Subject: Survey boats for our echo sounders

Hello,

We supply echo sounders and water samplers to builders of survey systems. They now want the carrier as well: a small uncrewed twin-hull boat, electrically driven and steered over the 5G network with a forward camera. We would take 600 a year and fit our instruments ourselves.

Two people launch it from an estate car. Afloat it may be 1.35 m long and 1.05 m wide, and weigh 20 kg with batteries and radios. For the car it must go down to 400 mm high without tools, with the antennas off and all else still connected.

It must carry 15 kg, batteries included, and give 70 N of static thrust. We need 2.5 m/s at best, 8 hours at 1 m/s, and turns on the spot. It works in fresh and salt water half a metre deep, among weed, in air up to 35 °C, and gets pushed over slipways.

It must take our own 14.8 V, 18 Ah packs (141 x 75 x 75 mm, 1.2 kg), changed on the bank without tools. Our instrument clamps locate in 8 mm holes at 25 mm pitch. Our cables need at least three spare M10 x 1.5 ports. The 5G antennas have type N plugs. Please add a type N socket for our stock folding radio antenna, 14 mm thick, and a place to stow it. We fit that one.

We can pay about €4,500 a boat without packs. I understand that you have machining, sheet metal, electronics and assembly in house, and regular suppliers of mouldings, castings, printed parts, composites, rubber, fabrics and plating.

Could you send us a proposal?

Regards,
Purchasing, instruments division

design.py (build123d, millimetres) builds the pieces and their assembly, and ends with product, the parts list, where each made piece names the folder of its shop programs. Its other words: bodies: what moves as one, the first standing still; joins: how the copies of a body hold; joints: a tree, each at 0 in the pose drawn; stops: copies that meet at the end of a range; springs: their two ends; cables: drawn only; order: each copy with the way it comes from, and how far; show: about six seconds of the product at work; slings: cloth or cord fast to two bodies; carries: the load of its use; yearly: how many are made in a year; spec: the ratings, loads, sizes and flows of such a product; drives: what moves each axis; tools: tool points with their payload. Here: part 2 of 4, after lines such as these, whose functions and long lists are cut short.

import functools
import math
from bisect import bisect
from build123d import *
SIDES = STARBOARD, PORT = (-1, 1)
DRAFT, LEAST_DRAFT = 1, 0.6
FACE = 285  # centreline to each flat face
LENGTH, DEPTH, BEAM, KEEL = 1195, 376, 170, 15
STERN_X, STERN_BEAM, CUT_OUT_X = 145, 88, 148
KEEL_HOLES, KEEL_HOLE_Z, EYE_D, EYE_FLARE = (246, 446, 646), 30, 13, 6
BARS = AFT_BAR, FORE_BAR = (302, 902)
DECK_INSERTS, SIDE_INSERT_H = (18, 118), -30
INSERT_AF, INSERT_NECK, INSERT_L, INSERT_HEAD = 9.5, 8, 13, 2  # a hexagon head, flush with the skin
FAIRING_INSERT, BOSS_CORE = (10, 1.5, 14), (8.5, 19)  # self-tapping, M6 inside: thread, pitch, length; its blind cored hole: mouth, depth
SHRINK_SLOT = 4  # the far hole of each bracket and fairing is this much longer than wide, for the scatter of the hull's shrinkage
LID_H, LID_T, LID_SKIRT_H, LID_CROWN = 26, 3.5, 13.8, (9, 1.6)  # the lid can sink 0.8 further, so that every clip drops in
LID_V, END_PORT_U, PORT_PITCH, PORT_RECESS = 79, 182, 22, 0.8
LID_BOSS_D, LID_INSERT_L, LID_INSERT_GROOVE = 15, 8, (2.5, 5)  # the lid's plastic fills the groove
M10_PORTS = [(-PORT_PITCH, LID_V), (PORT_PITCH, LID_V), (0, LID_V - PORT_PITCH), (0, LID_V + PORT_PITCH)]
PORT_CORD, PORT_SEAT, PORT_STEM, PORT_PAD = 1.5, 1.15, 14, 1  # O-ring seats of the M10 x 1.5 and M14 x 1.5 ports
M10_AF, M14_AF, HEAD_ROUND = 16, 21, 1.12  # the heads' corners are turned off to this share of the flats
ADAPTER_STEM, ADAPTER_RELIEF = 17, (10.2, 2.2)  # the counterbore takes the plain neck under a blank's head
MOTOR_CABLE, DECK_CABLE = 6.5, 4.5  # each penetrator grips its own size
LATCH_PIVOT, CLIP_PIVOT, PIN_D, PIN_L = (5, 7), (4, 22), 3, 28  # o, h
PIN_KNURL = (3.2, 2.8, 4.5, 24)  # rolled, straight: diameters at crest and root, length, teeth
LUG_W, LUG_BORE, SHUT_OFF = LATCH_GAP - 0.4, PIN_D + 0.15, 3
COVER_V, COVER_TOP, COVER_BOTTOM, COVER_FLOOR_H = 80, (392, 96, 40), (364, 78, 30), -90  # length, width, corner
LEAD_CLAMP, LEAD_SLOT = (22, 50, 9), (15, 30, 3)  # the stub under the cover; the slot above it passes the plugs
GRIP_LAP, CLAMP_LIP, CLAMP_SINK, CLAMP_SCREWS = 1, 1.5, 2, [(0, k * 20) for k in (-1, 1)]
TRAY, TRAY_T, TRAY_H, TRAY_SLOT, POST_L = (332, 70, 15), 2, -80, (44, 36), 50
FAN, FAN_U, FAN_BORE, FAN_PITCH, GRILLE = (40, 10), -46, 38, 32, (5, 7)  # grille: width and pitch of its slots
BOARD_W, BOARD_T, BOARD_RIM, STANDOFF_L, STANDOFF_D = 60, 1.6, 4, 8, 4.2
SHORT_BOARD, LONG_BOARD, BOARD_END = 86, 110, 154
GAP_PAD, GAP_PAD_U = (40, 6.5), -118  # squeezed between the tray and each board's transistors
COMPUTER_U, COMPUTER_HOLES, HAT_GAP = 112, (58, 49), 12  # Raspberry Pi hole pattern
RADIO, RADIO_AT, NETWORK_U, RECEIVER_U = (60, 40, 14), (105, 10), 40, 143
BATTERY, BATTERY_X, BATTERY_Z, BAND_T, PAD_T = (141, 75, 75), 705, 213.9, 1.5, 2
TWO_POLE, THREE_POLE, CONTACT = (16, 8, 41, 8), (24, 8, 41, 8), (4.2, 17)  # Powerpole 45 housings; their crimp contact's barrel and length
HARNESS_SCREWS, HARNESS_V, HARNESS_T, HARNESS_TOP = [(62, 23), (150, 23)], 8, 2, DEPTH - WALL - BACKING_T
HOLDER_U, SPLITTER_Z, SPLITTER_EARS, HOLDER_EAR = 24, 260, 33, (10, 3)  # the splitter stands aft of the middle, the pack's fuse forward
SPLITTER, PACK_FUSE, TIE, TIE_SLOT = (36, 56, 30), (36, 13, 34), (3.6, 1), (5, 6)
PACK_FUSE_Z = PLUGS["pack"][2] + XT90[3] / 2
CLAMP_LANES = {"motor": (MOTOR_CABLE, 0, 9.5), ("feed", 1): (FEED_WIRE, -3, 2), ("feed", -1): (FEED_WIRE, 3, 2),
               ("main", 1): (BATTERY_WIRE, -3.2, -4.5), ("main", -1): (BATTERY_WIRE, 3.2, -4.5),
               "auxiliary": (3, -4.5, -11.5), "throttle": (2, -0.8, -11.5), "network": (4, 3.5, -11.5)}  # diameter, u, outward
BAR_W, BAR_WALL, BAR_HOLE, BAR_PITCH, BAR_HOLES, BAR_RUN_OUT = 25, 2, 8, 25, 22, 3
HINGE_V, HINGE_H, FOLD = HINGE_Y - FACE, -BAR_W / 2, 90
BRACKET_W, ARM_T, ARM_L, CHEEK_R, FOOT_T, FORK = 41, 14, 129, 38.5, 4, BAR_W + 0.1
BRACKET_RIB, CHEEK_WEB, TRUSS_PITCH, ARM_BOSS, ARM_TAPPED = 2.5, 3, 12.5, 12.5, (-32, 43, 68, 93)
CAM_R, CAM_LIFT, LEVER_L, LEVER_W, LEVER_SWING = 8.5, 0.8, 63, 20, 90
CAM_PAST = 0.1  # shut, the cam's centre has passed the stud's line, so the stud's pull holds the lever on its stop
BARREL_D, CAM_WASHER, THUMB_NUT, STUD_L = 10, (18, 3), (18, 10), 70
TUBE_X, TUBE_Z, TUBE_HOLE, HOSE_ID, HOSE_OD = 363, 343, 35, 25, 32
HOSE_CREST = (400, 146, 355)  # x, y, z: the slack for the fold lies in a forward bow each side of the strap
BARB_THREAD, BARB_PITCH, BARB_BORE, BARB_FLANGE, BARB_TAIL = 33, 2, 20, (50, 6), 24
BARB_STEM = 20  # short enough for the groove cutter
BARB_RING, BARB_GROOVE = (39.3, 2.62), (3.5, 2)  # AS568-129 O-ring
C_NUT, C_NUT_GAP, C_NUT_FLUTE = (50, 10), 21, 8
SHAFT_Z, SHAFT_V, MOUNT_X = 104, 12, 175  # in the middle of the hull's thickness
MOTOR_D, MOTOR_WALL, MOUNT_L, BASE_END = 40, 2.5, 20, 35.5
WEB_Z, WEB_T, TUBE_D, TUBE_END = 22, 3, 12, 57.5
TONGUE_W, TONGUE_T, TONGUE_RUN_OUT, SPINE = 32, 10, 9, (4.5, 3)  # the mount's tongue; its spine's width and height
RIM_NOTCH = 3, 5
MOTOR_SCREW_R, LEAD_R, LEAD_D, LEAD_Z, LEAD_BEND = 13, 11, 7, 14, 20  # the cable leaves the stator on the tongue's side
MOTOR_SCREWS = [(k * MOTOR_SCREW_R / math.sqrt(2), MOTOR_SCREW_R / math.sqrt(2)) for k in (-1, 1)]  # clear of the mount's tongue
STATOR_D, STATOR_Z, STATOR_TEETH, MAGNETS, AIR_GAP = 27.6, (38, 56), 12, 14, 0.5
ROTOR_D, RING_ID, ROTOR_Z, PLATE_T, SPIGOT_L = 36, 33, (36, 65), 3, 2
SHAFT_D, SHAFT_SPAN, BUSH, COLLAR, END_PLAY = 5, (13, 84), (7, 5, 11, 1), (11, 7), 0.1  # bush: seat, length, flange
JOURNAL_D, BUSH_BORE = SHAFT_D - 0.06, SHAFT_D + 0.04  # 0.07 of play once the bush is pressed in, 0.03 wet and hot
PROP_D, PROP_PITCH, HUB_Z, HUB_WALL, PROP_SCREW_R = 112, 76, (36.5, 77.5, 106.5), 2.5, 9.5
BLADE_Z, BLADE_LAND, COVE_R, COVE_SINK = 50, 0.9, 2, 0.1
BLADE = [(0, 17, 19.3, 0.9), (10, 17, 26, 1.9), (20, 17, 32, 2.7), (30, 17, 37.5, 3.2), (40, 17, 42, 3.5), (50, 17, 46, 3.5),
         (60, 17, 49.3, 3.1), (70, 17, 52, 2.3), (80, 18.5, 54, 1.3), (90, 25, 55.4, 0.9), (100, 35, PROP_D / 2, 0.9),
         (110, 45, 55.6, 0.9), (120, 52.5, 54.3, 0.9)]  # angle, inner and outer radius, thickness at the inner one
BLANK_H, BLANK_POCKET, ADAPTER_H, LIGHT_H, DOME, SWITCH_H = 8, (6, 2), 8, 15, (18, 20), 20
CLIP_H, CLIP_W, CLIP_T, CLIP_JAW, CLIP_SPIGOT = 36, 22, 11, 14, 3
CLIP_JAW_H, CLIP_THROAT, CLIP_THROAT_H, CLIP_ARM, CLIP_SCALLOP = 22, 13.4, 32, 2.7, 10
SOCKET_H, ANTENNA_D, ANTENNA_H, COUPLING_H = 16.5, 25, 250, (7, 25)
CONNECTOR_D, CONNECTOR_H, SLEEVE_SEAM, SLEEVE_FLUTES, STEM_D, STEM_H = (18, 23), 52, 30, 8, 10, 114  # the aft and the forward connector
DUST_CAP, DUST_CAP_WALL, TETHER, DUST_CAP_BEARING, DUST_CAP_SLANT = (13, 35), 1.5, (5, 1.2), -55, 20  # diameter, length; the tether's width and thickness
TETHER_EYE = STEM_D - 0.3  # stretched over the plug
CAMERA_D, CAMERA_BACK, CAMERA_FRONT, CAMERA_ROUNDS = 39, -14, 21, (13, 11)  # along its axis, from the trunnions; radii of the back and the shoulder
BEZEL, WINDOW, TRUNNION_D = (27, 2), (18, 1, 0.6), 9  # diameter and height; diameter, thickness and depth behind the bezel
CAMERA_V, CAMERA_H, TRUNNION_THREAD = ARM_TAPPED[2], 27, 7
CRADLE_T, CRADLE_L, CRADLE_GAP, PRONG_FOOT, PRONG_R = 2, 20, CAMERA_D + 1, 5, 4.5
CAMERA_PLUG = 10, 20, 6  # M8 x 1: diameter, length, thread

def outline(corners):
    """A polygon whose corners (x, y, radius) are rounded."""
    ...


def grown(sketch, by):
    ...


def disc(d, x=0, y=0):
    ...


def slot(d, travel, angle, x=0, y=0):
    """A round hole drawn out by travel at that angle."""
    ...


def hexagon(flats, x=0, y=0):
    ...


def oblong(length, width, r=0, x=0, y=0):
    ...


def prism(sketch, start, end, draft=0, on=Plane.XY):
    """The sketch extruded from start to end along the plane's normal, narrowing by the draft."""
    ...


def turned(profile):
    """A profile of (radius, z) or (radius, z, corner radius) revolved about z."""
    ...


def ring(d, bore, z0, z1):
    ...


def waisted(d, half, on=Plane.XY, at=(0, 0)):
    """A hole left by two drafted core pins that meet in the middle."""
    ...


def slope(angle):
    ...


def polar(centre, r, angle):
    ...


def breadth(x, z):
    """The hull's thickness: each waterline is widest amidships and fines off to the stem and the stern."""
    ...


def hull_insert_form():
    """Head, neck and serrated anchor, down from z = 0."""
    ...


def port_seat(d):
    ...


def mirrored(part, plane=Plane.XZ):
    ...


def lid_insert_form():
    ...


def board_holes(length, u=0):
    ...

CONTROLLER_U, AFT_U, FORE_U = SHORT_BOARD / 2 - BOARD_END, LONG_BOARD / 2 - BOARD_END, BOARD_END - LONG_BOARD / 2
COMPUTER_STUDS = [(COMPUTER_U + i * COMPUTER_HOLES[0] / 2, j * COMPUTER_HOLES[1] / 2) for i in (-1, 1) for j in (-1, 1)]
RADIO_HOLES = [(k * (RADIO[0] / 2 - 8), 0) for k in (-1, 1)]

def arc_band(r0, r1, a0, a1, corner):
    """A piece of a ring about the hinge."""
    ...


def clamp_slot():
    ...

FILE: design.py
def truss_pockets():
    low, high, half = BRACKET_RIB, ARM_T - BRACKET_RIB, TRUSS_PITCH - 3.2
    pockets = []
    for k in range(14):
        v = HINGE_V + TRUSS_PITCH * (k - 2)
        base, apex = (low, high + 0.5) if k % 2 else (high, low - 0.5)
        pockets.append(outline([(v - half, base, 0.9), (v + half, base, 0.9), (v, apex, 1.2)]))
    first, last = HINGE_V - CHEEK_R + BRACKET_RIB - 0.5, ARM_L - BRACKET_RIB + 0.5
    return [*pockets, outline([(first, 1.5, 0.9), (first + 9, 1.5, 0.9), (first, 10.5, 0.9)]),
            outline([(last, high, 1.5), (last - 8, high, 0.9), (last, high - 8, 0.9)])]


def cheek_pockets():
    boss = 6.8
    foot, inner, bottom = -FOOT_T, HINGE_V + boss + 0.7, HINGE_H - CHEEK_R + BRACKET_RIB
    slot_in, slot_out = BAR_PITCH - 3.3 - BRACKET_RIB, BAR_PITCH + 3.3 + BRACKET_RIB
    return [arc_band(boss, slot_in, 172, 218, 1), arc_band(boss, slot_in, 232, 273, 1),
            arc_band(slot_out, CHEEK_R - BRACKET_RIB, 161, 222, 1), arc_band(slot_out, CHEEK_R - BRACKET_RIB, 227, 278, 1),
            outline([(inner, -1, 1), (foot, -1, 1), (foot, -20, 1), (inner, -10, 1)]),
            outline([(inner, -14, 1), (foot, -24, 1), (inner - 3.2, -35, 1), (inner - 3.7, -19, 1)]),
            outline([(inner - 1, -37.5, 1), (foot, -28, 1), (foot, bottom, 1), (inner, bottom, 1)]),
            outline([(HINGE_V - 27, -0.5, 1), (HINGE_V - 8, -0.5, 1), (HINGE_V - 6, -8.8, 1), (HINGE_V - 27, -6, 1)]),
            outline([(HINGE_V - 5.5, -0.5, 1), (inner - 2.5, -0.5, 1), (inner - 2.5, -5.7, 1), (HINGE_V - 4.2, -5.7, 1)])]


def bracket_fork():
    """The gap for the bar, and the slot that drops over the hull's side screw."""
    bottom = HINGE_H - CHEEK_R - 30

    def drafted(width, top):
        flare = (top - bottom) * slope(0.5)
        return outline([(-width / 2, top), (width / 2, top), (width / 2 + flare, bottom), (-width / 2 - flare, bottom)])

    with BuildPart() as p:
        add(prism(drafted(FORK, 0), FOOT_T, CHEEK_R + 5 - HINGE_V, on=Plane.XZ))
        add(prism(drafted(6.6, SIDE_INSERT_H) + disc(6.6, 0, SIDE_INSERT_H), -1, FOOT_T + 1, on=Plane.XZ))
    return p.part


def at_deck_screws(d):
    """Round at the inner screw, and slotted along the arm at the outer one."""
    return [slot(d, travel, 90, 0, v) for v, travel in zip(DECK_INSERTS, (0, SHRINK_SLOT))]


def bracket_pins(tapped_d, draft):
    """The upright holes of the arm; tapped_d and draft are those of the threaded ones."""
    return [*[prism(hole, ARM_T, 0, LEAST_DRAFT) for hole in at_deck_screws(6.9)], *[prism(disc(tapped_d, 0, v), ARM_T, 0, draft) for v in ARM_TAPPED]]


def bracket(tapped_d, draft):
    """A forked, trussed moulding: x along the hull, y over the deck, z up from the deck."""
    half, inboard, bottom = BRACKET_W / 2, HINGE_V - CHEEK_R, HINGE_H - CHEEK_R
    side = outline([(0, 0), (ARM_L, 0, 1), (ARM_L, ARM_T, 5), (inboard, ARM_T, 4), (inboard, bottom, CHEEK_R), (0, bottom, 1.5)])
    with BuildPart() as truss:
        add([prism(pocket, half, CHEEK_WEB / 2, 0.6, on=Plane.YZ) for pocket in truss_pockets()])
        add([prism(boss, 0, ARM_T) for boss in at_deck_screws(ARM_BOSS) + [disc(ARM_BOSS, 0, v) for v in ARM_TAPPED]], mode=Mode.SUBTRACT)
    with BuildPart() as p:
        add(prism(side, 0, half, 0.5, on=Plane.YZ))
        add(truss.part, mode=Mode.SUBTRACT)
        add([prism(pocket, half, FORK / 2 + CHEEK_WEB, DRAFT, on=Plane.YZ) for pocket in cheek_pockets()], mode=Mode.SUBTRACT)
        add(prism(clamp_slot(), half, FORK / 2 - 1, 0.5, on=Plane.YZ), mode=Mode.SUBTRACT)
        add(prism(outline([(half, ARM_L - 22), (half + 1, ARM_L + 1), (half - 9, ARM_L + 1)]), -1, ARM_T + 1), mode=Mode.SUBTRACT)
        mirror(about=Plane.YZ)
        add(bracket_fork(), mode=Mode.SUBTRACT)
        add(waisted(5.9, half, Plane.YZ, (HINGE_V, HINGE_H)) + bracket_pins(tapped_d, draft), mode=Mode.SUBTRACT)
    return p.part


@functools.cache
def make_bracket():
    return bracket(6, 0)


def lever_slot():
    """Room for the stud through the lever's swing; its ends are the stops."""
    r = 3.05
    near, far = r + 0.2, r + 0.2 + 43 * slope(LEAST_DRAFT)
    return prism(outline([(r, -near), (r, near), (-40, far), (-40, -far)]), -r, 40, on=Plane.XZ)


@functools.cache
def make_cam_lever():
    """Swings about z; shut, the cam's high side faces -x, just past centre, and the blade lies along +y."""
    with BuildSketch() as side:
        with Locations((-CAM_LIFT, -CAM_PAST)):
            Circle(CAM_R)
        with BuildLine():
            ThreePointArc((6.6, 1), (3.5, 32), (-9.6, LEVER_L + 1))
            Line((-9.6, LEVER_L + 1), (-12.4, LEVER_L - 0.6))
            ThreePointArc((-12.4, LEVER_L - 0.6), (-0.6, 31), (1.6, 1))
            Line((1.6, 1), (6.6, 1))
        make_face()
    with BuildPart() as p:
        add(prism(side.sketch, 0, LEVER_W / 2, 0.6))
        mirror(about=Plane.XY)
        add(prism(oblong(2 * LEVER_L, LEVER_W + 0.4, LEVER_W / 2 - 1), -20, 20, on=Plane.YZ), mode=Mode.INTERSECT)
        add(waisted(BARREL_D + 0.1, LEVER_W / 2), mode=Mode.SUBTRACT)
        add(lever_slot(), mode=Mode.SUBTRACT)
    return p.part


def barrel_profile():
    r, half = BARREL_D / 2, LEVER_W / 2
    return [(0, -half), (r - 0.5, -half), (r, -half + 0.5), (r, half - 0.5), (r - 0.5, half), (0, half)]


def make_cam_barrel():
    with BuildPart() as p:
        add(turned(barrel_profile()))
        add(prism(disc(6), -BARREL_D, BARREL_D, on=Plane.YZ), mode=Mode.SUBTRACT)
    return p.part


def thumb_nut_profile():
    r, length = THUMB_NUT[0] / 2, THUMB_NUT[1]
    return [(3, 0), (r - 0.5, 0), (r, 0.5), (r, 6), (r - 2.5, length), (3, length)]


def make_thumb_nut():
    return turned(thumb_nut_profile())


def barb_profile():
    """The flange bears on z = 0; the thread points into the hull along -z."""
    (flange, t), tail, thread = BARB_FLANGE, HOSE_ID / 2, BARB_THREAD / 2
    end = t + BARB_TAIL
    return [(BARB_BORE / 2, -BARB_STEM), (thread - 1.5, -BARB_STEM), (thread, 1.5 - BARB_STEM), (thread, -3.5), (thread - 1.5, -3.5),
            (thread - 1.5, 0), (flange / 2, 0), (flange / 2, t - 1), (flange / 2 - 1, t), (tail, t), (tail, end - 8),
            (tail + 0.6, end - 8), (tail + 0.6, end - 7), (tail - 0.6, end), (BARB_BORE / 2, end)]


def make_hose_barb():
    width, depth = BARB_GROOVE
    with BuildPart() as p:
        add(turned(barb_profile()))
        add(ring(sum(BARB_RING) + width, sum(BARB_RING) - width, 0, depth), mode=Mode.SUBTRACT)
    return p.part


def c_nut_flutes():
    return [polar((0, 0), C_NUT[0] / 2 + 2, a) for a in range(60, 301, 40)]


def make_c_nut():
    """Open at one side, so that it goes on over the cables; fluted for the fingers."""
    with BuildPart() as p:
        add(ring(C_NUT[0], BARB_THREAD, 0, C_NUT[1]))
        with Locations(*c_nut_flutes()):
            Hole(C_NUT_FLUTE / 2)
        Box(C_NUT[0], C_NUT_GAP, 3 * C_NUT[1], align=(Align.MIN, Align.CENTER, Align.CENTER), mode=Mode.SUBTRACT)
    return p.part


# ---------------------------------------------------------------- thruster

BOLT_Z = CUT_OUT_X - MOUNT_X
ACROSS_MOUNT = Plane((0, -SHAFT_V, BOLT_Z), (1, 0, 0), (0, 1, 0))  # on the hull's flat face, its normal through the hull
MOUNT_FLOOR, MOUNT_NUT_V, MOUNT_CONE, CAP_SEAT_V, MOTOR_SCREW_Z = 3, 1, 4, 21.5, 0.7
TONGUE_SLOTS = [(k * x, *span) for x, span in ((10.2, (-8, 25)), (5.1, (7, 25)), (3, (-13, -7.5))) for k in (-1, 1)] + [(0, 8.5, 25)]  # x, from and to aft of the bolt
CAP_BITE = 0.4  # the cap sinks so far into the polyethylene, then bottoms on the mount


def mount_room():
    """The inside of the mount's cup, round the bosses of the two motor screws."""
    with BuildPart() as p:
        add(prism(disc(MOTOR_D - 2 * MOTOR_WALL - 2.8), WEB_Z, MOUNT_FLOOR, DRAFT))
        add([prism(disc(7.6, *at), MOUNT_FLOOR, WEB_Z, 0.6) for at in MOTOR_SCREWS], mode=Mode.SUBTRACT)
        add([prism(disc(3.7, *at), WEB_Z, 0, LEAST_DRAFT) for at in MOTOR_SCREWS])
    return p.part


def mount_notches():
    """The cable's way out above, and a drain below, since the mount serves either hull; they open toward the motor."""
    y, half, low = 0.5 - LEAD_R, LEAD_D / 2 + 0.6, LEAD_Z - LEAD_D / 2 - 0.3
    notch = outline([(y - half, low, half - 0.5), (y + half, low, half - 0.5), (y + half + 0.4, WEB_Z), (y - half - 0.4, WEB_Z)])
    return prism(notch, -MOTOR_D, MOTOR_D, on=Plane.YZ)


def mount_tongue():
    """A round-nosed pad on the hull's flat face, with a spine that runs out on the cup."""
    back, (width, height) = -SHAFT_V - TONGUE_T, SPINE
    ridge = [(back, BOLT_Z + 9), (back - height, BOLT_Z + 17, 10), (back - height, 0, 10), (0.5 - MOTOR_D / 2, MOUNT_L - 3), (back + 4, MOUNT_L - 3), (back + 4, BOLT_Z + 9)]
    with BuildPart() as spine:
        add(prism(oblong(width, 4 * MOTOR_D), 4 - TONGUE_T, -TONGUE_T - height, 3, on=ACROSS_MOUNT))
        add(prism(outline(ridge), -width, width, on=Plane.YZ), mode=Mode.INTERSECT)
    with BuildPart() as p:
        add(prism(oblong(TONGUE_W, 3 * TONGUE_W, TONGUE_W / 2 - 0.01, 0, -TONGUE_W), 0, -TONGUE_T, 3, on=ACROSS_MOUNT))
        fillet(p.edges().group_by(Axis.Y)[0], 4)
        run_out = outline([(back, -2), (-SHAFT_V, TONGUE_RUN_OUT), (0, TONGUE_RUN_OUT), (0, 3 * TONGUE_W), (back, 3 * TONGUE_W)])
        add(prism(run_out, -MOTOR_D, MOTOR_D, on=Plane.YZ), mode=Mode.SUBTRACT)
        add(spine.part)
    return p.part


@functools.cache
def mount_moulding():
    """A cup on a tongue, which is cored lengthwise so that its ribs take a side knock; its cone seats in the hull's eye."""
    r, mouth = MOTOR_D / 2, EYE_D / 2 + EYE_FLARE - 0.2
    with BuildPart() as p:
        add(turned([(0, 0), (r, 0), (r, MOUNT_L), (r - MOTOR_WALL - 0.1, MOUNT_L), (r - MOTOR_WALL - 0.1, MOUNT_L + 1.5), (0, MOUNT_L + 1.5)]))
        step = SHAFT_V * slope(SHUT_OFF)  # the floor leans with the step in the mould's parting
        floor_draft = outline([(-SHAFT_V, 0), (0, step), (MOTOR_D, step + MOTOR_D * slope(LEAST_DRAFT)), (MOTOR_D, 0)])
        add(prism(floor_draft, -MOTOR_D, MOTOR_D, on=Plane.YZ), mode=Mode.SUBTRACT)
        add(mount_tongue())
        add(ACROSS_MOUNT * turned([(0, 0), (mouth, 0), (mouth - MOUNT_CONE, MOUNT_CONE), (0, MOUNT_CONE)]))
        add([prism(disc(7.2, *at), MOUNT_L, WEB_Z) for at in MOTOR_SCREWS])
        add(prism(hexagon(10.1).rotate(Axis.Z, 90), MOUNT_NUT_V, -r, -DRAFT, on=ACROSS_MOUNT), mode=Mode.SUBTRACT)
        add(prism(disc(6.4), 0, MOUNT_CONE + 1, on=ACROSS_MOUNT), mode=Mode.SUBTRACT)
        add([prism(oblong(2.4, end - start, 0.8, x, -(start + end) / 2), MOUNT_CONE + 1, 3.2 - TONGUE_T, DRAFT, on=ACROSS_MOUNT)
             for x, start, end in TONGUE_SLOTS], mode=Mode.SUBTRACT)
        add([mount_room(), mount_notches()], mode=Mode.SUBTRACT)
    return p.part


def make_motor_mount():
    with BuildPart() as p:
        add(mount_moulding())
        add([Pos(*at, MOTOR_SCREW_Z) * turned([(0, -1), (4.4, -1), (0, 3.4)]) for at in MOTOR_SCREWS], mode=Mode.SUBTRACT)
    return p.part


def mount_cap_profile():
    cone, r, tip = breadth(MOUNT_X, SHAFT_Z) - EYE_FLARE, EYE_D / 2, MOUNT_CONE + CAP_BITE
    return [(3.2, tip), (r - 0.2, tip), (r - 0.2, cone - 0.2), (r + EYE_FLARE, cone + EYE_FLARE),
            (r + EYE_FLARE, cone + EYE_FLARE + 0.6), (5.5, cone + EYE_FLARE + 0.6), (5.5, CAP_SEAT_V), (3.2, CAP_SEAT_V)]


def make_mount_cap():
    return turned(mount_cap_profile())


def rim_notches():
    width, depth = RIM_NOTCH
    return [prism(oblong(width, 2 * MOTOR_WALL + 1, 0, 0, k * (MOTOR_D - MOTOR_WALL) / 2), BASE_END, BASE_END - depth, 3) for k in (-1, 1)]


@functools.cache
def base_of_motor():
    """Rim, web and bearing tube in one moulding; the tube is cored under size."""
    r, inside, web_end, seat = MOTOR_D / 2, MOTOR_D / 2 - MOTOR_WALL, WEB_Z + WEB_T, BUSH[0] / 2 - 0.3
    with BuildPart() as p:
        add(turned([(seat, WEB_Z), (inside, WEB_Z), (inside, MOUNT_L), (r, MOUNT_L), (r - 0.2, BASE_END), (inside + 0.2, BASE_END),
                    (inside, web_end), (TUBE_D / 2 + 1.1, web_end), (TUBE_D / 2 + 0.9, STATOR_Z[0]), (TUBE_D / 2, STATOR_Z[0]),
                    (TUBE_D / 2 - 0.16, TUBE_END), (seat, TUBE_END), (seat - 0.3, WEB_Z + BUSH[1])]))
        add([prism(disc(7.4, *at), web_end, web_end + 8.5, DRAFT) for at in MOTOR_SCREWS])
        add([Rot(0, 0, math.degrees(math.atan2(y, x))) * prism(oblong(4.5, 4, 0, MOTOR_SCREW_R + 3.5), web_end, web_end + 8, DRAFT) for x, y in MOTOR_SCREWS])
        add([Pos(*at, WEB_Z) * turned([(0, 0), (2, 0), (2, 5), (1.75, 5), (1.65, 9.5), (0, 9.5)]) for at in MOTOR_SCREWS], mode=Mode.SUBTRACT)
        add(prism(oblong(LEAD_D + 10, LEAD_D + 0.4, LEAD_D / 2 + 0.1, 0, -LEAD_R), WEB_Z, web_end, DRAFT), mode=Mode.SUBTRACT)  # the cable bends through it, either way
        add(rim_notches(), mode=Mode.SUBTRACT)
    return p.part


def make_motor_base():
    """Reamed right through, so that the two bushes stand in line and keep their clearance."""
    with BuildPart() as p:
        add(base_of_motor())
        add(prism(disc(BUSH[0]), WEB_Z, TUBE_END), mode=Mode.SUBTRACT)
    return p.part


def make_stator():
    """Twelve wound teeth in epoxy, with the potted entry of the cable."""
    with BuildPart() as p:
        add(ring(STATOR_D, TUBE_D + 0.1, *STATOR_Z))
        with PolarLocations(STATOR_D / 2, STATOR_TEETH, 180 / STATOR_TEETH):
            Box(2, 1.4, 3 * STATOR_Z[1], mode=Mode.SUBTRACT)
        add(prism(disc(LEAD_D, 0, -LEAD_R), STATOR_Z[0], LEAD_Z + LEAD_BEND))
    return p.part


def make_magnet_ring():
    with BuildPart() as p:
        add(ring(ROTOR_D, RING_ID, ROTOR_Z[0], ROTOR_Z[1] - PLATE_T))
        with BuildSketch(Plane.XY.offset(STATOR_Z[0] + 0.5)):
            with PolarLocations(STATOR_D / 2 + AIR_GAP, MAGNETS):
                Rectangle(2.4, 5, align=(Align.MIN, Align.CENTER))
        extrude(amount=STATOR_Z[1] - STATOR_Z[0])
    return p.part


def end_plate_profile():
    face, r, spigot, hub = ROTOR_Z[1], ROTOR_D / 2, RING_ID / 2 - 0.02, TUBE_END + BUSH[3]
    return [(SHAFT_D / 2, hub), (BUSH[2] / 2, hub), (BUSH[2] / 2, face - PLATE_T - SPIGOT_L), (spigot - 0.4, face - PLATE_T - SPIGOT_L),
            (spigot, face - PLATE_T - SPIGOT_L + 0.4), (spigot, face - PLATE_T), (r, face - PLATE_T), (r, face - 0.4),
            (r - 0.4, face), (SHAFT_D / 2, face)]


PROP_SCREWS = [(k * PROP_SCREW_R, 0) for k in (-1, 1)]
VENTS = [polar((0, 0), PROP_SCREW_R + 1.5, a) for a in (60, 120, 240, 300)]


def make_rotor_plate():
    with BuildPart() as p:
        add(turned(end_plate_profile()))
        with Locations(*PROP_SCREWS):
            Hole(3 / 2, 2 * ROTOR_Z[1])
        with Locations(*VENTS):
            Hole(4 / 2, 2 * ROTOR_Z[1])
    return p.part


def shaft_profile():
    """A running fit in the bushes, a press fit in the rotor plate, and a plain stub that centres the propeller."""
    (z0, z1), run, seat, stub = SHAFT_SPAN, JOURNAL_D / 2, SHAFT_D / 2 + 0.015, SHAFT_D / 2 - 0.02
    hub = TUBE_END + BUSH[3]
    return [(0, z0), (run - 0.5, z0), (run, z0 + 0.5), (run, hub), (seat, hub + 0.4), (seat, ROTOR_Z[1]), (stub, ROTOR_Z[1] + 0.4),
            (stub, z1 - 0.5), (stub - 0.5, z1), (0, z1)]


def make_motor_shaft():
    return turned(shaft_profile())


COLLAR_END = WEB_Z - BUSH[3] - END_PLAY
SET_SCREW_Z = COLLAR_END - COLLAR[1] / 2


def collar_profile():
    r, z0 = COLLAR[0] / 2, COLLAR_END - COLLAR[1]
    return [(SHAFT_D / 2, z0), (r - 0.3, z0), (r, z0 + 0.3), (r, COLLAR_END - 0.3), (r - 0.3, COLLAR_END), (SHAFT_D / 2, COLLAR_END)]


def make_shaft_collar():
    with BuildPart() as p:
        add(turned(collar_profile()))
        add(prism(disc(3, 0, SET_SCREW_Z), 0, COLLAR[0], on=Plane.XZ), mode=Mode.SUBTRACT)
    return p.part


def blade_station(angle):
    """The plane through the shaft at that angle, its origin on the blade's pitch surface."""
    return Plane.XZ.rotated((0, 0, angle)).shift_origin((0, 0, BLADE_Z + PROP_PITCH * angle / 360))


def blade():
    """A swept, weed-shedding blade, lofted through its radial sections."""
    sections = []
    for angle, r0, r1, root in BLADE:
        middle = max((root + BLADE_LAND) / 2 + (r1 - r0) / 60, BLADE_LAND + 0.03)
        with BuildSketch() as s:
            with BuildLine():
                for k in (-1, 1):
                    Spline((r0, k * root / 2), ((r0 + r1) / 2, k * middle / 2), (r1, k * BLADE_LAND / 2))
                Line((r0, -root / 2), (r0, root / 2))
                Line((r1, -BLADE_LAND / 2), (r1, BLADE_LAND / 2))
            make_face()
        sections.append((blade_station(angle) * s.sketch).face().outer_wire())
    return Solid.make_loft(sections)


HUB_R, HUB_DRAFT = MOTOR_D / 2 + 0.6, 0.85  # a little over the motor, for its draft


def hub_form(wall):
    front, shoulder, tip = HUB_Z
    r = HUB_R - wall
    with BuildPart() as p:
        with BuildSketch(Plane.XZ):
            with BuildLine():
                Polyline((1.5, tip - wall), (0, tip - wall), (0, front), (r + (shoulder - front) * slope(HUB_DRAFT), front), (r, shoulder))
                Spline((r, shoulder), (0.68 * r, tip - 12 - wall / 2), (1.5, tip - wall), tangents=((-0.03, 1), (-1, 0.25)))
            make_face()
        revolve(axis=Axis.Z)
    return p.part

def blade_cove():
    """Rounds both sides of a blade's root, and runs out into the hub at each end."""
    rows, sections = [row for row in BLADE if row[1] < HUB_R], []
    for angle, r0, _, root in rows:
        station, run_out = blade_station(angle), (COVE_R + 0.3) * (2 * angle / rows[-1][0] - 1) ** 6
        flare, half = (HUB_Z[1] - station.origin.Z) * slope(HUB_DRAFT), 0.42 * root - COVE_SINK
        with BuildSketch() as s:
            with BuildLine():
                aft, fore = [CenterArc((HUB_R + k * flare + COVE_R - COVE_SINK - run_out, k * (half + COVE_R)), COVE_R, 180, k * 90) for k in (1, -1)]
                Polyline(aft @ 0, (r0 - 1, (aft @ 0).Y), (r0 - 1, (fore @ 0).Y), fore @ 0)
                Line(aft @ 1, fore @ 1)
            make_face()
        sections.append((station * s.sketch).face().outer_wire())
    return Solid.make_loft(sections)


def propeller_bed(inner, outer):
    """What lies forward of the propeller's parting, which winds up each blade and ramps down again before the next."""
    def sector(stations):
        return Solid.make_loft([Wire.make_polygon([(*polar((0, 0), r, a), h) for r, h in ((inner, 0), (outer, 0), (outer, z), (inner, z))])
                                for a, z in stations])

    first, last = BLADE[0][0] - 5, BLADE[-1][0] + 5
    low, high = (blade_station(a).origin.Z for a in (first, last))
    rise = sector([(a, blade_station(a).origin.Z) for a in range(first, last + 1, 10)])
    ramp = sector([(last + (first + 180 - last) * n / 5, high + (low - high) * n / 5) for n in range(6)])
    return [part.rotate(Axis.Z, a) for part in (rise, ramp) for a in (0, 180)]


def prop_wells():
    seat = ROTOR_Z[1] + 3
    return [Pos(*at) * turned([(0, ROTOR_Z[1]), (1.7, ROTOR_Z[1]), (1.7, seat), (3.1, seat), (3.7, HUB_Z[2]), (0, HUB_Z[2])]) for at in PROP_SCREWS]


@functools.cache
def make_right_propeller():
    face, tip = ROTOR_Z[1], HUB_Z[2]
    with BuildPart() as room:
        add(hub_form(HUB_WALL))
        add([Pos(*at) * turned([(0, face), (4.7, face), (5.4, tip), (0, tip)]) for at in PROP_SCREWS], mode=Mode.SUBTRACT)
        add(prism(oblong(2 * PROP_SCREW_R, 2.6), tip, face, HUB_DRAFT), mode=Mode.SUBTRACT)
        add(turned([(0, face), (3.9, face), (4.55, tip), (0, tip)]), mode=Mode.SUBTRACT)
    with BuildPart() as relief:  # forward of the parting the hub's draft runs the other way
        add(propeller_bed(HUB_R - 4, HUB_R + 4))
        add(prism(disc(2 * HUB_R - 0.1), HUB_Z[1], -1, HUB_DRAFT), mode=Mode.SUBTRACT)
    with BuildPart() as p:
        add(hub_form(0))
        add(relief.part, mode=Mode.SUBTRACT)
        add([blade().rotate(Axis.Z, a) for a in (0, 180)])
        add([blade_cove().rotate(Axis.Z, a) for a in (0, 180)])
        add(room.part, mode=Mode.SUBTRACT)
        add(turned([(0, face), (SHAFT_D / 2 + 0.3, face), (SHAFT_D / 2 + 0.03, SHAFT_SPAN[1]), (SHAFT_D / 2 - 0.25, tip - 5), (0, tip - 3.5)]),
            mode=Mode.SUBTRACT)
        add(prop_wells(), mode=Mode.SUBTRACT)
    return p.part


def make_left_propeller():
    return mirrored(make_right_propeller())


# ---------------------------------------------------------------- port fittings; each bears on z = 0, its thread along -z

def fitting_profile(d, flats, height, stem, relief=2.4):
    """The outside of a hexagon-headed fitting, from the thread's tip to the top of the head."""
    r, corner = d / 2, round(HEAD_ROUND * flats / 2, 1)
    return [(r - 1.1, -stem), (r, 1.1 - stem), (r, -1.5 - relief), (r - 1, -1.5 - relief), (r - 1, -1.5), (r, -1.5), (r, 0),
            (corner, 0), (corner, height - 0.6), (flats / 2 - 0.1, height)]


def fitting(d, flats, height, bore, stem=PORT_STEM):
    """bore: the inside, from the top down."""
    with BuildPart() as p:
        add(turned(fitting_profile(d, flats, height, stem) + bore))
        add(prism(hexagon(flats), -stem, height), mode=Mode.INTERSECT)
    return p.part


def make_blank():
    d, floor = BLANK_POCKET
    return fitting(10, M10_AF, BLANK_H, [(d / 2, BLANK_H), (d / 2, floor), (0, floor), (0, -PORT_STEM)])


def make_stern_adapter():
    seat, neck, tapped = port_seat(10) / 2, ADAPTER_RELIEF[0] / 2, ADAPTER_H - PORT_STEM - 1
    steps = [(seat, ADAPTER_H), (seat, ADAPTER_H - PORT_SEAT), (neck, ADAPTER_H - PORT_SEAT), (neck, ADAPTER_H - ADAPTER_RELIEF[1]),
             (5, ADAPTER_H - ADAPTER_RELIEF[1]), (5, tapped), (4.25, tapped), (4.25, -ADAPTER_STEM)]
    return fitting(14, M14_AF, ADAPTER_H, steps, ADAPTER_STEM)


DOME_SEAT, LAMP_D, LAMP_BORE = 4, 10, 6


def make_light_body():
    r = DOME[0] / 2 + 0.05
    return fitting(14, M14_AF, LIGHT_H, [(r, LIGHT_H), (r, LIGHT_H - DOME_SEAT), (LAMP_BORE / 2, LIGHT_H - DOME_SEAT), (LAMP_BORE / 2, -PORT_STEM)])


def dome_profile():
    r, top = DOME[0] / 2, DOME[1] + DOME_SEAT
    return [(7, 0), (r, 0), (r, top, 4), (0, top), (0, top - 3), (7, top - 3)]


def make_light_dome():
    return turned(dome_profile())


def make_lamp():
    with BuildPart() as p:
        add(prism(hexagon(LAMP_D), 0, DOME[1] - 1))
        add(prism(disc(LAMP_BORE - 0.1), 0, -6))
    return p.part


def make_antenna_clip():
    """Stows the stock folding antenna, which spreads each arm 0.3 at the flared mouth; a screw from below draws it onto its O-ring."""
    foot, jaw, throat = PORT_RECESS + 0.2, CLIP_JAW / 2, CLIP_THROAT / 2
    with BuildSketch() as front:
        arm = outline([(0, foot), (CLIP_W / 2 + 1, foot), (CLIP_W / 2 + 1, CLIP_JAW_H - CLIP_JAW), (jaw + CLIP_ARM, CLIP_JAW_H), (throat + CLIP_ARM, CLIP_H, 0.8),
                       (throat + 1, CLIP_H, 0.8), (throat, CLIP_THROAT_H, 6), (jaw, CLIP_JAW_H), (0, CLIP_JAW_H)])
        add(arm)
        mirror(about=Plane.YZ)
        with Locations((0, CLIP_JAW_H)):
            Circle(jaw, mode=Mode.SUBTRACT)
    with BuildPart() as p:
        add(prism(disc(CLIP_W), foot, CLIP_H))
        add(prism(front.sketch, -CLIP_W, CLIP_W, on=Plane.YZ), mode=Mode.INTERSECT)
        for k in (-1, 1):
            scallop = oblong(CLIP_W + 4, 2 * CLIP_H, CLIP_SCALLOP, k * (CLIP_T + CLIP_W + 4) / 2, CLIP_H + foot + 1)
            add(prism(scallop, -CLIP_W, CLIP_W, on=Plane.XZ), mode=Mode.SUBTRACT)
        add(prism(hexagon(M10_AF - 0.2), 0, PORT_RECESS + 0.2))
        add(prism(disc(9.8), 0, -CLIP_SPIGOT))
        add(prism(disc(5), -CLIP_SPIGOT, 8), mode=Mode.SUBTRACT)
    return p.part


def prong(foot):
    """One side of the camera's cradle, from the height foot up: it tapers to a round tip about the trunnion's screw."""
    half, rise = CRADLE_L / 2, CAMERA_H - PRONG_FOOT
    x, h = polar((0, CAMERA_H), PRONG_R, math.degrees(math.atan2(half, rise) - math.asin(PRONG_R / math.hypot(half, rise))))
    with BuildSketch() as s:
        with BuildLine():
            Polyline((-x, h), (-half, PRONG_FOOT), (-half, foot), (half, foot), (half, PRONG_FOOT), (x, h))
            ThreePointArc((x, h), (0, CAMERA_H + PRONG_R), (-x, h))
        make_face()
        with Locations((0, CAMERA_H)):
            Circle(3.4 / 2, mode=Mode.SUBTRACT)
    return s.sketch


def make_camera_stand():
    """A cradle with a prong each side: the camera pans on its foot screw and tilts on the two that clamp the prongs."""
    t, inner, outer, top = CRADLE_T, CRADLE_GAP / 2, CRADLE_GAP / 2 + CRADLE_T, CAMERA_H + 2 * PRONG_R
    front = outline([(-outer, top), (-outer, 0, 2 * t), (outer, 0, 2 * t), (outer, top), (inner, top), (inner, t, t), (-inner, t, t), (-inner, top)])
    with BuildPart() as p:
        add(prism(front, -CRADLE_L, CRADLE_L, on=Plane.YZ))
        add(prism(prong(-t), -CRADLE_GAP, CRADLE_GAP, on=Plane.XZ), mode=Mode.INTERSECT)
        Hole(6.6 / 2)
    return p.part


# ---------------------------------------------------------------- bought parts

def screw(d, length, head, socket, floor):
    """head: its outline (radius, z) from the shank outward and up; socket: across flats, down to floor."""
    with BuildPart() as p:
        add(turned([(0, -length), (0.4 * d, -length), (d / 2, 0.1 * d - length), *head, (0, head[-1][1])]))
        add(prism(hexagon(socket), floor, head[-1][1]), mode=Mode.SUBTRACT)
    return p.part


def button_screw(d, length):
    """ISO 7380-1"""
    across, high, socket = {2.5: (4.7, 1.4, 1.5), 3: (5.7, 1.65, 2), 4: (7.6, 2.2, 2.5), 6: (10.5, 3.3, 4)}[d]
    head = [(d / 2, 0), (across / 2, 0), (across / 2, 0.15 * high), (0.42 * across, 0.6 * high), (0.62 * socket, high)]
    return screw(d, length, head, socket, 0.35 * high)


def flanged_screw(d, length):
    """ISO 7380-2"""
    flange, t, high, socket = {4: (9.4, 0.8, 2.4, 2.5), 6: (13.6, 1.2, 3.6, 4)}[d]
    head = [(d / 2, 0), (flange / 2, 0), (flange / 2, t), (0.38 * flange, t), (0.32 * flange, 0.75 * high), (0.62 * socket, high)]
    return screw(d, length, head, socket, 0.35 * high)


def nut(d, flats, high, collar=0):
    corner = flats / math.sqrt(3)
    top = [(0.47 * flats, high), (0.4 * flats, high + collar), (d / 2, high + collar)] if collar else [(d / 2, high)]
    with BuildPart() as p:
        add(turned([(d / 2, 0), (flats / 2 - 0.1, 0), (corner + 0.1, 0.08 * flats), (corner + 0.1, high - 0.08 * flats), (flats / 2 - 0.1, high), *top]))
        add(prism(hexagon(flats), 0, high + collar), mode=Mode.INTERSECT)
    return p.part


def pin(d, z0, z1):
    return turned([(0, z0), (0.4 * d, z0), (d / 2, z0 + 0.1 * d), (d / 2, z1 - 0.1 * d), (0.4 * d, z1), (0, z1)])


def o_ring(bore, cord):
    with BuildPart() as p:
        Torus((bore + cord) / 2, cord / 2)
    return p.part


def post(d, flats, length):
    """A male-female hexagon standoff on z = 0."""
    with BuildPart() as p:
        add(prism(hexagon(flats), 0, length))
        add(prism(disc(d), 0, -6))
        add(prism(disc(d), length, length - 7), mode=Mode.SUBTRACT)
    return p.part


def make_hull_insert():
    with BuildPart() as p:
        add(hull_insert_form())
        add(prism(disc(6), 0, 2 - INSERT_L), mode=Mode.SUBTRACT)
    return p.part


def make_fairing_insert():
    """The slot across its tapered tip cuts the thread as it is driven in, flush with the pad."""
    d, pitch, length = FAIRING_INSERT
    with BuildPart() as p:
        add(turned([(3, 0), (d / 2, 0), (d / 2, 2 * pitch - length), (d / 2 - 1, -length), (3, -length)]))
        add(prism(oblong(d + 2, 1), -length, 2 * pitch - length), mode=Mode.SUBTRACT)
    return p.part


def make_lid_insert():
    with BuildPart() as p:
        add(lid_insert_form())
        add(prism(disc(6), 0, 1 - LID_INSERT_L), mode=Mode.SUBTRACT)
    return p.part


def make_hinge_pin():
    """Knurled at the end that goes in last; the teeth sink into the latch's drilled hole."""
    crest, root, length, teeth = PIN_KNURL
    star = outline([polar((0, 0), (root if k % 2 else crest) / 2, 180 * k / teeth) for k in range(2 * teeth)])
    with BuildSketch() as flutes:
        Circle(crest)
        add(star, mode=Mode.SUBTRACT)
    with BuildPart() as p:
        add(pin(PIN_D, 0, PIN_L))
        add(pin(crest, PIN_L - length, PIN_L))
        add(prism(flutes.sketch, PIN_L - length, PIN_L), mode=Mode.SUBTRACT)
    return p.part


def washer(outside, bore, thickness):
    return ring(outside, bore, 0, thickness)


def disc_spring(outside, bore, thickness, fitted):
    """Its rim stands on z = 0."""
    return turned([(outside / 2, 0), (outside / 2, thickness), (bore / 2, fitted), (bore / 2, fitted - thickness)])


def make_set_screw():
    with BuildPart() as p:
        add(pin(3, -3, 0))
        add(prism(hexagon(1.5), 0, -1.2), mode=Mode.SUBTRACT)
    return p.part


def make_motor_bush():
    """Three flutes let water through and grit out."""
    seat, length, flange, t = BUSH
    with BuildPart() as p:
        add(turned([(BUSH_BORE / 2, -t), (flange / 2, -t), (flange / 2, 0), (seat / 2 + 0.02, 0), (seat / 2 + 0.02, length - t - 0.3),
                    (seat / 2 - 0.2, length - t), (BUSH_BORE / 2, length - t)]))
        with PolarLocations(BUSH_BORE / 2 - 0.2, 3):
            Hole(0.5)
    return p.part


def grip_outline():
    length, width, r = LEAD_SLOT
    return oblong(length + 2 * GRIP_LAP, width + 2 * GRIP_LAP, r)


def make_lead_clamp():
    """Hangs from z = 0. Its two halves close round the grip behind the plugs; drawn as one."""
    length, width, t = LEAD_CLAMP
    with BuildPart() as p:
        add(prism(oblong(length, width, 4), 0, -t))
        add(prism(grip_outline(), 0, CLAMP_LIP - t), mode=Mode.SUBTRACT)
        add(prism(oblong(*LEAD_SLOT), 0, -t), mode=Mode.SUBTRACT)
        add([prism(disc(3.4, *at), 0, -t) for at in CLAMP_SCREWS], mode=Mode.SUBTRACT)
        add([prism(disc(6.2, *at), CLAMP_SINK - t, -t) for at in CLAMP_SCREWS], mode=Mode.SUBTRACT)
    return p.part


def make_lead_grip():
    """Slit to each hole, and drawn as the clamp squeezes it on the leads."""
    half = (LEAD_CLAMP[2] - CLAMP_LIP) / 2
    with BuildPart() as p:
        add(prism(grip_outline(), -half, half))
        add([prism(disc(*lane), -half, half) for lane in CLAMP_LANES.values()], mode=Mode.SUBTRACT)
    return p.part


def make_hose_clamp():
    with BuildPart() as p:
        add(ring(HOSE_OD + 1, HOSE_OD - 0.4, -6, 6))
        add(prism(disc(9, HOSE_OD / 2 + 4.5), -8, 8, on=Plane.XZ))
        add(prism(hexagon(7, HOSE_OD / 2 + 4.5), 8, 13, on=Plane.XZ))
    return p.part


HOSE_END, HOSE_STRAIGHT, STRAP_W = FACE - BARB_FLANGE[1], FACE - sum((BARB_FLANGE[1], BARB_TAIL)) - 3, 16
HOSE_MIDDLE = (AFT_BAR + BAR_W / 2 + HOSE_OD / 2, DEPTH - BAR_W + HOSE_OD / 2)  # x, z where it is strapped to the bar


@functools.cache
def hose_path():
    """From barb to barb, starboard first; each bow is two S-bends of equal arcs."""
    (x, z), along = HOSE_MIDDLE, Vector(0, 1, 0)
    port = [Vector(x, STRAP_W / 2, z), Vector(HOSE_CREST), Vector(TUBE_X, HOSE_STRAIGHT, TUBE_Z)]
    with BuildLine() as path:
        for start, end in zip(port, port[1:]):
            TangentArc(start, (start + end) / 2, tangent=along)
            TangentArc(end, (start + end) / 2, tangent=-along)
        Line(port[-1], (TUBE_X, HOSE_END, TUBE_Z))
        mirror(about=Plane.XZ)
        Line(port[0] - along * STRAP_W, port[0])
    wire = path.wire()
    return wire if (wire @ 0).Y < 0 else Wire([edge.reversed() for edge in reversed(wire.order_edges())])


def make_cross_tube():
    """Long enough that no bend is tighter than 80 open or 55 folded."""
    with BuildPart() as p:
        with BuildSketch(Plane(hose_path() @ 0, z_dir=(0, 1, 0))):
            Circle(HOSE_OD / 2)
            Circle(HOSE_ID / 2, mode=Mode.SUBTRACT)
        sweep(path=hose_path())
    return p.part


def make_tube_strap():
    """Round the aft crossbar and the cross tube; drawn about the bar's axis."""
    tube = (HOSE_MIDDLE[0] - AFT_BAR, HOSE_MIDDLE[1] - DEPTH - HINGE_H)
    half, r = BAR_W / 2, HOSE_OD / 2
    with BuildSketch() as s:
        with BuildLine():
            Polyline(polar(tube, r, -90), (-half, -half), (-half, half), polar(tube, r, 100))
            ThreePointArc(polar(tube, r, 100), polar(tube, r, 0), polar(tube, r, -90))
        make_face()
    with BuildPart() as p:
        add(prism(grown(s.sketch, BAND_T), -STRAP_W / 2, STRAP_W / 2, on=Plane.XZ))
        add(prism(s.sketch, -STRAP_W / 2, STRAP_W / 2, on=Plane.XZ), mode=Mode.SUBTRACT)
    return p.part


def make_battery():
    with BuildPart() as p:
        add(prism(oblong(*BATTERY[1:], 10), -BATTERY[0] / 2, BATTERY[0] / 2, on=Plane.YZ))
        fillet(p.faces().filter_by(Axis.X).edges(), 3)
    return p.part


def make_battery_strap():
    """A self-adhesive hook pad and two loop bands, about the battery's centre; the pad faces -y."""
    back = BATTERY[1] / 2 + BAND_T
    with BuildPart() as p:
        for x in (-40, 40):
            add(prism(oblong(2 * back, 2 * back, 10 + BAND_T), x - 12.5, x + 12.5, on=Plane.YZ))
        add(prism(oblong(*BATTERY[1:], 10), -BATTERY[0], BATTERY[0], on=Plane.YZ), mode=Mode.SUBTRACT)
        add(prism(oblong(BATTERY[0], 50, 3, 0, 27), back, back + PAD_T, on=Plane.XZ))
    return p.part


def keyed(size, less=0):
    """A plug's section: two corners are cut off, so that it mates one way round only."""
    w, h = size[0] / 2 - less, size[1] / 2 - less
    return outline([(-w, -h), (w - h / 2, -h), (w, -h / 2), (w, h / 2), (w - h / 2, h), (-w, h)])


def make_plug(size):
    """Lies along x, its nose in the socket."""
    with BuildPart() as p:
        add(prism(keyed(size), 0, size[2] / 2, on=Plane.YZ))
        add(prism(keyed(size, 1.1), 0, -size[2] / 5, on=Plane.YZ))
    return p.part


def make_socket(size):
    with BuildPart() as p:
        add(prism(keyed(size), 0, -size[2] / 2, on=Plane.YZ))
        add(prism(keyed(size, 1), 0, -size[2] / 5, on=Plane.YZ), mode=Mode.SUBTRACT)
    return p.part


def motor_housing(half):
    with BuildPart() as p:
        add(half)
        add([prism(disc(CONTACT[0], k * THREE_POLE[3]), -THREE_POLE[2] / 2, CONTACT[1] - THREE_POLE[2] / 2, on=Plane.YZ) for k in (-1, 0, 1)], mode=Mode.SUBTRACT)
    return p.part


def make_motor_contact():
    """Crimped to a core of the thruster's cable. The three pass the transom's M10 hole, washer, spring and nut one after another,
    and then clip into their housing; the penetrator stays on the cable."""
    d, length = CONTACT
    with BuildPart() as p:
        add(prism(disc(d), 0, 0.4 * length, on=Plane.YZ))
        add(prism(oblong(d - 0.6, 1.2), 0, length, on=Plane.YZ))
    return p.part


def make_plug_tie(size):
    """Round a plug that lies on z = 0, and round the plate behind it."""
    (band, t), width, depth = TIE, size[0], size[1] + HARNESS_T
    held = oblong(width, depth, 0, 0, depth / 2 - HARNESS_T)
    with BuildPart() as p:
        add(prism(grown(held, t), -band / 2, band / 2, on=Plane.YZ))
        add(prism(held, -band / 2, band / 2, on=Plane.YZ), mode=Mode.SUBTRACT)
        add(prism(oblong(5.5, 5), size[1] + t / 2, size[1] + 4.5))
    return p.part


def fuse_holder(length, width, height, top, ears):
    """A body on z = 0 with the cap over its MAXI blade fuse, and a screw ear at each y of ears."""
    wide, t = HOLDER_EAR
    with BuildPart() as p:
        add(prism(oblong(length, width, 2), 0, height))
        add(prism(oblong(PACK_FUSE[0] - 2, PACK_FUSE[1] - 1, 2), height, top, 2))
        for y in ears:
            add(prism(oblong(wide, abs(y) + wide, wide / 2 - 1, 0, y / 2), 0, t))
            add(prism(disc(3.4, 0, y), 0, t), mode=Mode.SUBTRACT)
    return p.part


def make_pack_fuse():
    length, width, height = PACK_FUSE
    return fuse_holder(length, width, 1.5 * width, height, [SPLITTER_Z + SPLITTER_EARS - PACK_FUSE_Z])


def make_splitter():
    return fuse_holder(*SPLITTER, 1.5 * SPLITTER[2], [-SPLITTER_EARS, SPLITTER_EARS])


def make_fan():
    """It blows along +z; frame and rotor are one piece."""
    (side, depth), hub = FAN, 21
    with BuildPart() as p:
        add(prism(oblong(side, side, 3), 0, depth))
        add(ring(FAN_BORE - 0.6, hub, 0, depth), mode=Mode.SUBTRACT)
        with Locations((0, 0, depth - 0.75)), PolarLocations((hub + FAN_BORE) / 4, 3):
            Box((FAN_BORE - hub) / 2 + 1, 3, 1.5)
        with Locations((0, 0, depth / 2 - 1)), PolarLocations((hub + FAN_BORE) / 4 - 1, 7):
            Box((FAN_BORE - hub) / 2 - 1, 8, 0.8, rotation=(45, 0, 0))
        with GridLocations(FAN_PITCH, FAN_PITCH, 2, 2):
            Hole(3.5 / 2, 2 * depth)
    return p.part


def make_gap_pad():
    return prism(oblong(GAP_PAD[0], GAP_PAD[0], 2), 0, GAP_PAD[1])


def bulkhead(d, flats, high, top, bore=0):
    """A bought hexagon fitting; top: the outline (radius, z) of what stands on its head."""
    with BuildPart() as p:
        add(prism(hexagon(flats), 0, high))
        add(prism(disc(HEAD_ROUND * flats), 0, high), mode=Mode.INTERSECT)
        add(prism(disc(d), 0, -PORT_STEM))
        if top:
            add(turned([(0, high), *top, (0, top[-1][1])]))
        if bore:
            Hole(bore / 2)
    return p.part


def make_penetrator(cable_d):
    return bulkhead(10, M10_AF, 8, [(7, 8), (7, 15), (5.5, 17)], bore=cable_d)


def make_switch_body():
    with BuildPart() as p:
        add(bulkhead(10, M10_AF, SWITCH_H, []))
        add(prism(disc(8.1), SWITCH_H, SWITCH_H - 12), mode=Mode.SUBTRACT)
    return p.part


def make_switch_knob():
    with BuildPart() as p:
        add(turned([(0, -11), (4, -11), (4, 0.2), (8.8, 0.2), (8.8, 6, 0.8), (0, 6)]))
        with PolarLocations(9.1, 18):
            Hole(0.8)
    return p.part


def make_antenna_socket():
    """Type N bulkhead jack, 5/8-24."""
    return turned([(0, -PORT_STEM), (7, -PORT_STEM), (7, 0), (10.75, 0), (10.75, 3.5), (6.7, 3.5), (6.7, 6.5), (7.94, 6.5), (7.94, SOCKET_H - 2),
                   (6.5, SOCKET_H - 2), (6.5, SOCKET_H), (4.1, SOCKET_H), (4.1, 8), (0, 8)])


def make_antenna_plug():
    low, high = COUPLING_H
    return turned([(7.94, low), (11, low), (ANTENNA_D / 2, low + 5), (ANTENNA_D / 2, high), (0, high), (0, SOCKET_H), (7.94, SOCKET_H)])


def make_antenna():
    return turned([(0, COUPLING_H[1]), (ANTENNA_D / 2, COUPLING_H[1]), (ANTENNA_D / 2, ANTENNA_H, 2.5), (0, ANTENNA_H)])


def red_connector(d):
    """A socket and the fluted sleeve that locks the plug in it."""
    r, top, seam = d / 2, CONNECTOR_H, SLEEVE_SEAM
    with BuildPart() as p:
        add(bulkhead(10, M10_AF, 4, [(r - 1, 4), (r, 5), (r, seam - 0.8), (r - 0.8, seam), (r, seam + 0.8), (r, top - 4), (r - 2, top)]))
        add([prism(disc(3, *polar((0, 0), r + 1, 360 * (k + 0.5) / SLEEVE_FLUTES)), seam + 3, top) for k in range(SLEEVE_FLUTES)], mode=Mode.SUBTRACT)
        add(prism(disc(STEM_D - 0.08), top, top - 20), mode=Mode.SUBTRACT)
    return p.part


def make_dust_cap():
    """Covers the plug's pins when it is drawn. Its tether's eye grips the plug at z = 0, and it hangs aslant beside the sleeve."""
    (d, length), (width, t) = DUST_CAP, TETHER
    r, out, crown = d / 2, (CONNECTOR_D[1] + d) / 2 + 0.5, -3 * t
    hanging = Pos(out, 0, t / 2) * Rot(DUST_CAP_SLANT, 0, 0)
    with BuildPart() as p:
        with BuildSketch():
            Circle(STEM_D / 2 + width / 2)
            add(slot(width, out, 0, out / 2))
            Circle(TETHER_EYE / 2, mode=Mode.SUBTRACT)
        extrude(amount=t)
        add(hanging * turned([(0, 0), (t, 0), (t, crown), (r, crown, r - 2), (r, crown - length), (r - DUST_CAP_WALL, crown - length),
                              (r - DUST_CAP_WALL, crown - DUST_CAP_WALL, r - 2 - DUST_CAP_WALL), (0, crown - DUST_CAP_WALL)]))
    return p.part


def make_stem():
    return turned([(0, CONNECTOR_H - 20), (STEM_D / 2, CONNECTOR_H - 20), (STEM_D / 2, STEM_H), (0, STEM_H)])


def make_stem_cap():
    return turned([(0, STEM_H), (STEM_D / 2 - 1, STEM_H), (STEM_D / 2 - 1, STEM_H + 5), (6.5, STEM_H + 11), (6.5, STEM_H + 16, 2), (0, STEM_H + 16)])


def make_cable_tie():
    with BuildPart() as p:
        add(ring(STEM_D + 2.4, STEM_D, -1.8, 1.8))
        with Locations((STEM_D / 2 + 0.6, 0, 0)):
            Box(5, 5, 5.5, align=(Align.MIN, Align.CENTER, Align.CENTER))
            Box(100, 1.2, 3.6, rotation=(0, 6, 0), align=(Align.MIN, Align.CENTER, Align.CENTER))
    return p.part


def make_camera():
    """A ball-backed housing with a bezel round its window, and a tapped trunnion each side."""
    r, seat = CAMERA_D / 2, CAMERA_FRONT - WINDOW[1] - WINDOW[2]
    with BuildPart() as p:
        add(turned([(0, CAMERA_BACK), (r, CAMERA_BACK, CAMERA_ROUNDS[0]), (r, CAMERA_FRONT - BEZEL[1], CAMERA_ROUNDS[1]), (0, CAMERA_FRONT - BEZEL[1])]))
        add(turned([(0, 0), (BEZEL[0] / 2, 0), (BEZEL[0] / 2, CAMERA_FRONT, BEZEL[1]), (0, CAMERA_FRONT)]))
        add(prism(disc(TRUNNION_D), -CRADLE_GAP / 2, CRADLE_GAP / 2, on=Plane.YZ))
        add(prism(disc(WINDOW[0]), seat, CAMERA_FRONT), mode=Mode.SUBTRACT)
        add([prism(disc(3), k * CRADLE_GAP / 2, k * (CRADLE_GAP / 2 - TRUNNION_THREAD), on=Plane.YZ) for k in (-1, 1)], mode=Mode.SUBTRACT)
        add(prism(disc(8), CAMERA_BACK, CAMERA_BACK + CAMERA_PLUG[2] + 1), mode=Mode.SUBTRACT)
    return p.part


def make_camera_plug():
    d, length, nose = CAMERA_PLUG
    return turned([(0, nose), (4, nose), (4, 0), (d / 2, 0), (d / 2, -nose, 0.5), (d / 2 - 1, -nose), (DECK_CABLE / 2 + 0.6, -length), (0, -length)])


def make_camera_window():
    d, t, depth = WINDOW
    return prism(disc(d - 0.1), CAMERA_FRONT - depth - t, CAMERA_FRONT - depth)


def module(size, holes, d, blocks):
    """A bought board or case on z = 0, with blocks (x, y, length, width, height) on its top."""
    length, width, t, shift = size
    with BuildPart() as p:
        add(prism(oblong(length, width, 3, shift), 0, t))
        add([prism(disc(d, *at), 0, min(t, 6)) for at in holes], mode=Mode.SUBTRACT)
        add([prism(oblong(a, b, 0, x, y), t, t + h) for x, y, a, b, h in blocks])
    return p.part


PI_HOLES = [(u - COMPUTER_U, v) for u, v in COMPUTER_STUDS]
MODEM_HOLES = board_holes(LONG_BOARD)
MODEM_T, RECEIVER, NETWORK_T, SOCKET_T = 24, (26, 5, 4), 3, 5  # receiver: side, case, patch antenna
AUTOPILOT_PLUGS = {"receiver": (-16, 12), "spare": (0, 12), "port": (16, 12), "sense": (-16, -24), "supply": (0, -24), "starboard": (16, -24)}
NETWORK_PLUGS = {"computer": -17, "modem": -7, "radio": 7, "supply": 18}
RADIO_PLUGS = {"supply": (1, 10, 8, 6), "network": (-1, 6, 16, 12), "aerial": (1, -6, 7, 7)}  # which end, y, width, height
MODEM_PLUGS = {"network": (-46, -10, 16, 14), "camera": (-10, -8, 16, 14), "sensor": (-10, 8, 16, 14), "supply": (-49, -23, 10, 7),
               "aft": (-48, 24, 7, 7), "fore": (-33, 24, 7, 7)}  # three Ethernet sockets, the supply and the two aerials
JACK = 44, 18, 20, 16, 13.5  # the computer's one Ethernet socket


def make_computer():
    fins = [(-3 + 3 * k, 3, 1.2, 14, 9) for k in range(-2, 3)]
    return module((85, 56, BOARD_T, 10), PI_HOLES, 2.7, [JACK, (45, 0, 17, 14, 16), (45, -18, 17, 14, 16),
                                                        (0, 24.5, 51, 5, HAT_GAP), (-3, 3, 15, 15, 4), *fins, (-21, -25, 9, 7, 3.2)])


def make_autopilot():
    plugs = [(*at, 12, 5, SOCKET_T) for at in AUTOPILOT_PLUGS.values()]
    return module((65, 56, BOARD_T, 0), PI_HOLES, 2.7, [*plugs, (-27, -5, 8, 22, 8), (4, -6, 6, 6, 1.2)])


def make_receiver():
    side, case, patch = RECEIVER
    with BuildPart() as p:
        add(module((side, side, case, 0), [], 0, [(0, 0, 18, 18, patch)]))
        add(prism(oblong(4, 10, 0, -side / 2), 0, case - 1))  # the socket of its lead
    return p.part


def make_network_switch():
    return module((26, 46, NETWORK_T, 0), [], 0, [(0, y, 5, 8, SOCKET_T) for y in NETWORK_PLUGS.values()])


def make_radio():
    """Hangs under the upper tray from z = 0, with its sockets in its ends."""
    length, width, depth = RADIO
    with BuildPart() as p:
        add(prism(oblong(length, width, 2), 0, -depth))
        add([prism(disc(3, *at), 0, -6) for at in RADIO_HOLES], mode=Mode.SUBTRACT)
        add([prism(oblong(w, h, 1, y, -depth / 2), end * length / 2, end * (length / 2 + 2), on=Plane.YZ) for end, y, w, h in RADIO_PLUGS.values()])
    return p.part


def make_modem():
    return module((LONG_BOARD + 2, BOARD_W + 2, MODEM_T, 0), MODEM_HOLES, 3, [(*plug, SOCKET_T) for plug in MODEM_PLUGS.values()])


# ---------------------------------------------------------------- places

FLIP, TURN = Rot(180, 0, 0), Rot(0, 0, 180)
CORNERS = [(s, x) for s in SIDES for x in BARS]
LOWER_TRAY, UPPER_TRAY = TRAY_H, TRAY_H + TRAY_T + POST_L
COMPUTER_H = LOWER_TRAY + STANDOFF_L
AUTOPILOT_H = COMPUTER_H + BOARD_T + HAT_GAP
# Every board with fuses stands on an upper tray; the power board takes the starboard aft place, far from the compass
BOARDS = [(s, CONTROLLER_U, LOWER_TRAY, SHORT_BOARD) for s in SIDES] + [(s, s * AFT_U, UPPER_TRAY, LONG_BOARD) for s in SIDES] \
    + [(STARBOARD, AFT_U, UPPER_TRAY, LONG_BOARD)]
RECEIVER_H, CLAMP_FOOT = LID_H - LID_T - sum(RECEIVER[1:]), COVER_FLOOR_H - LEAD_CLAMP[2]
BOARD_STUDS = [(s, *at, h) for s, u, h, length in BOARDS for at in board_holes(length, u)]
AFT_PORT, FORE_PORT, INNER_PORT, OUTER_PORT = M10_PORTS


def on_hull(s, plane):
    """A plane of the port hull, carried over to side s."""
    over = lambda p: Vector(p.X, s * p.Y, p.Z)
    return Plane(over(plane.origin + Vector(0, FACE, 0)), over(plane.x_dir), over(plane.z_dir)).location


def inboard(s, x, v, z):
    """On a hull, with z pointing to the centreline."""
    return on_hull(s, Plane((x, v, z), (0, 0, 1), (0, -1, 0)))
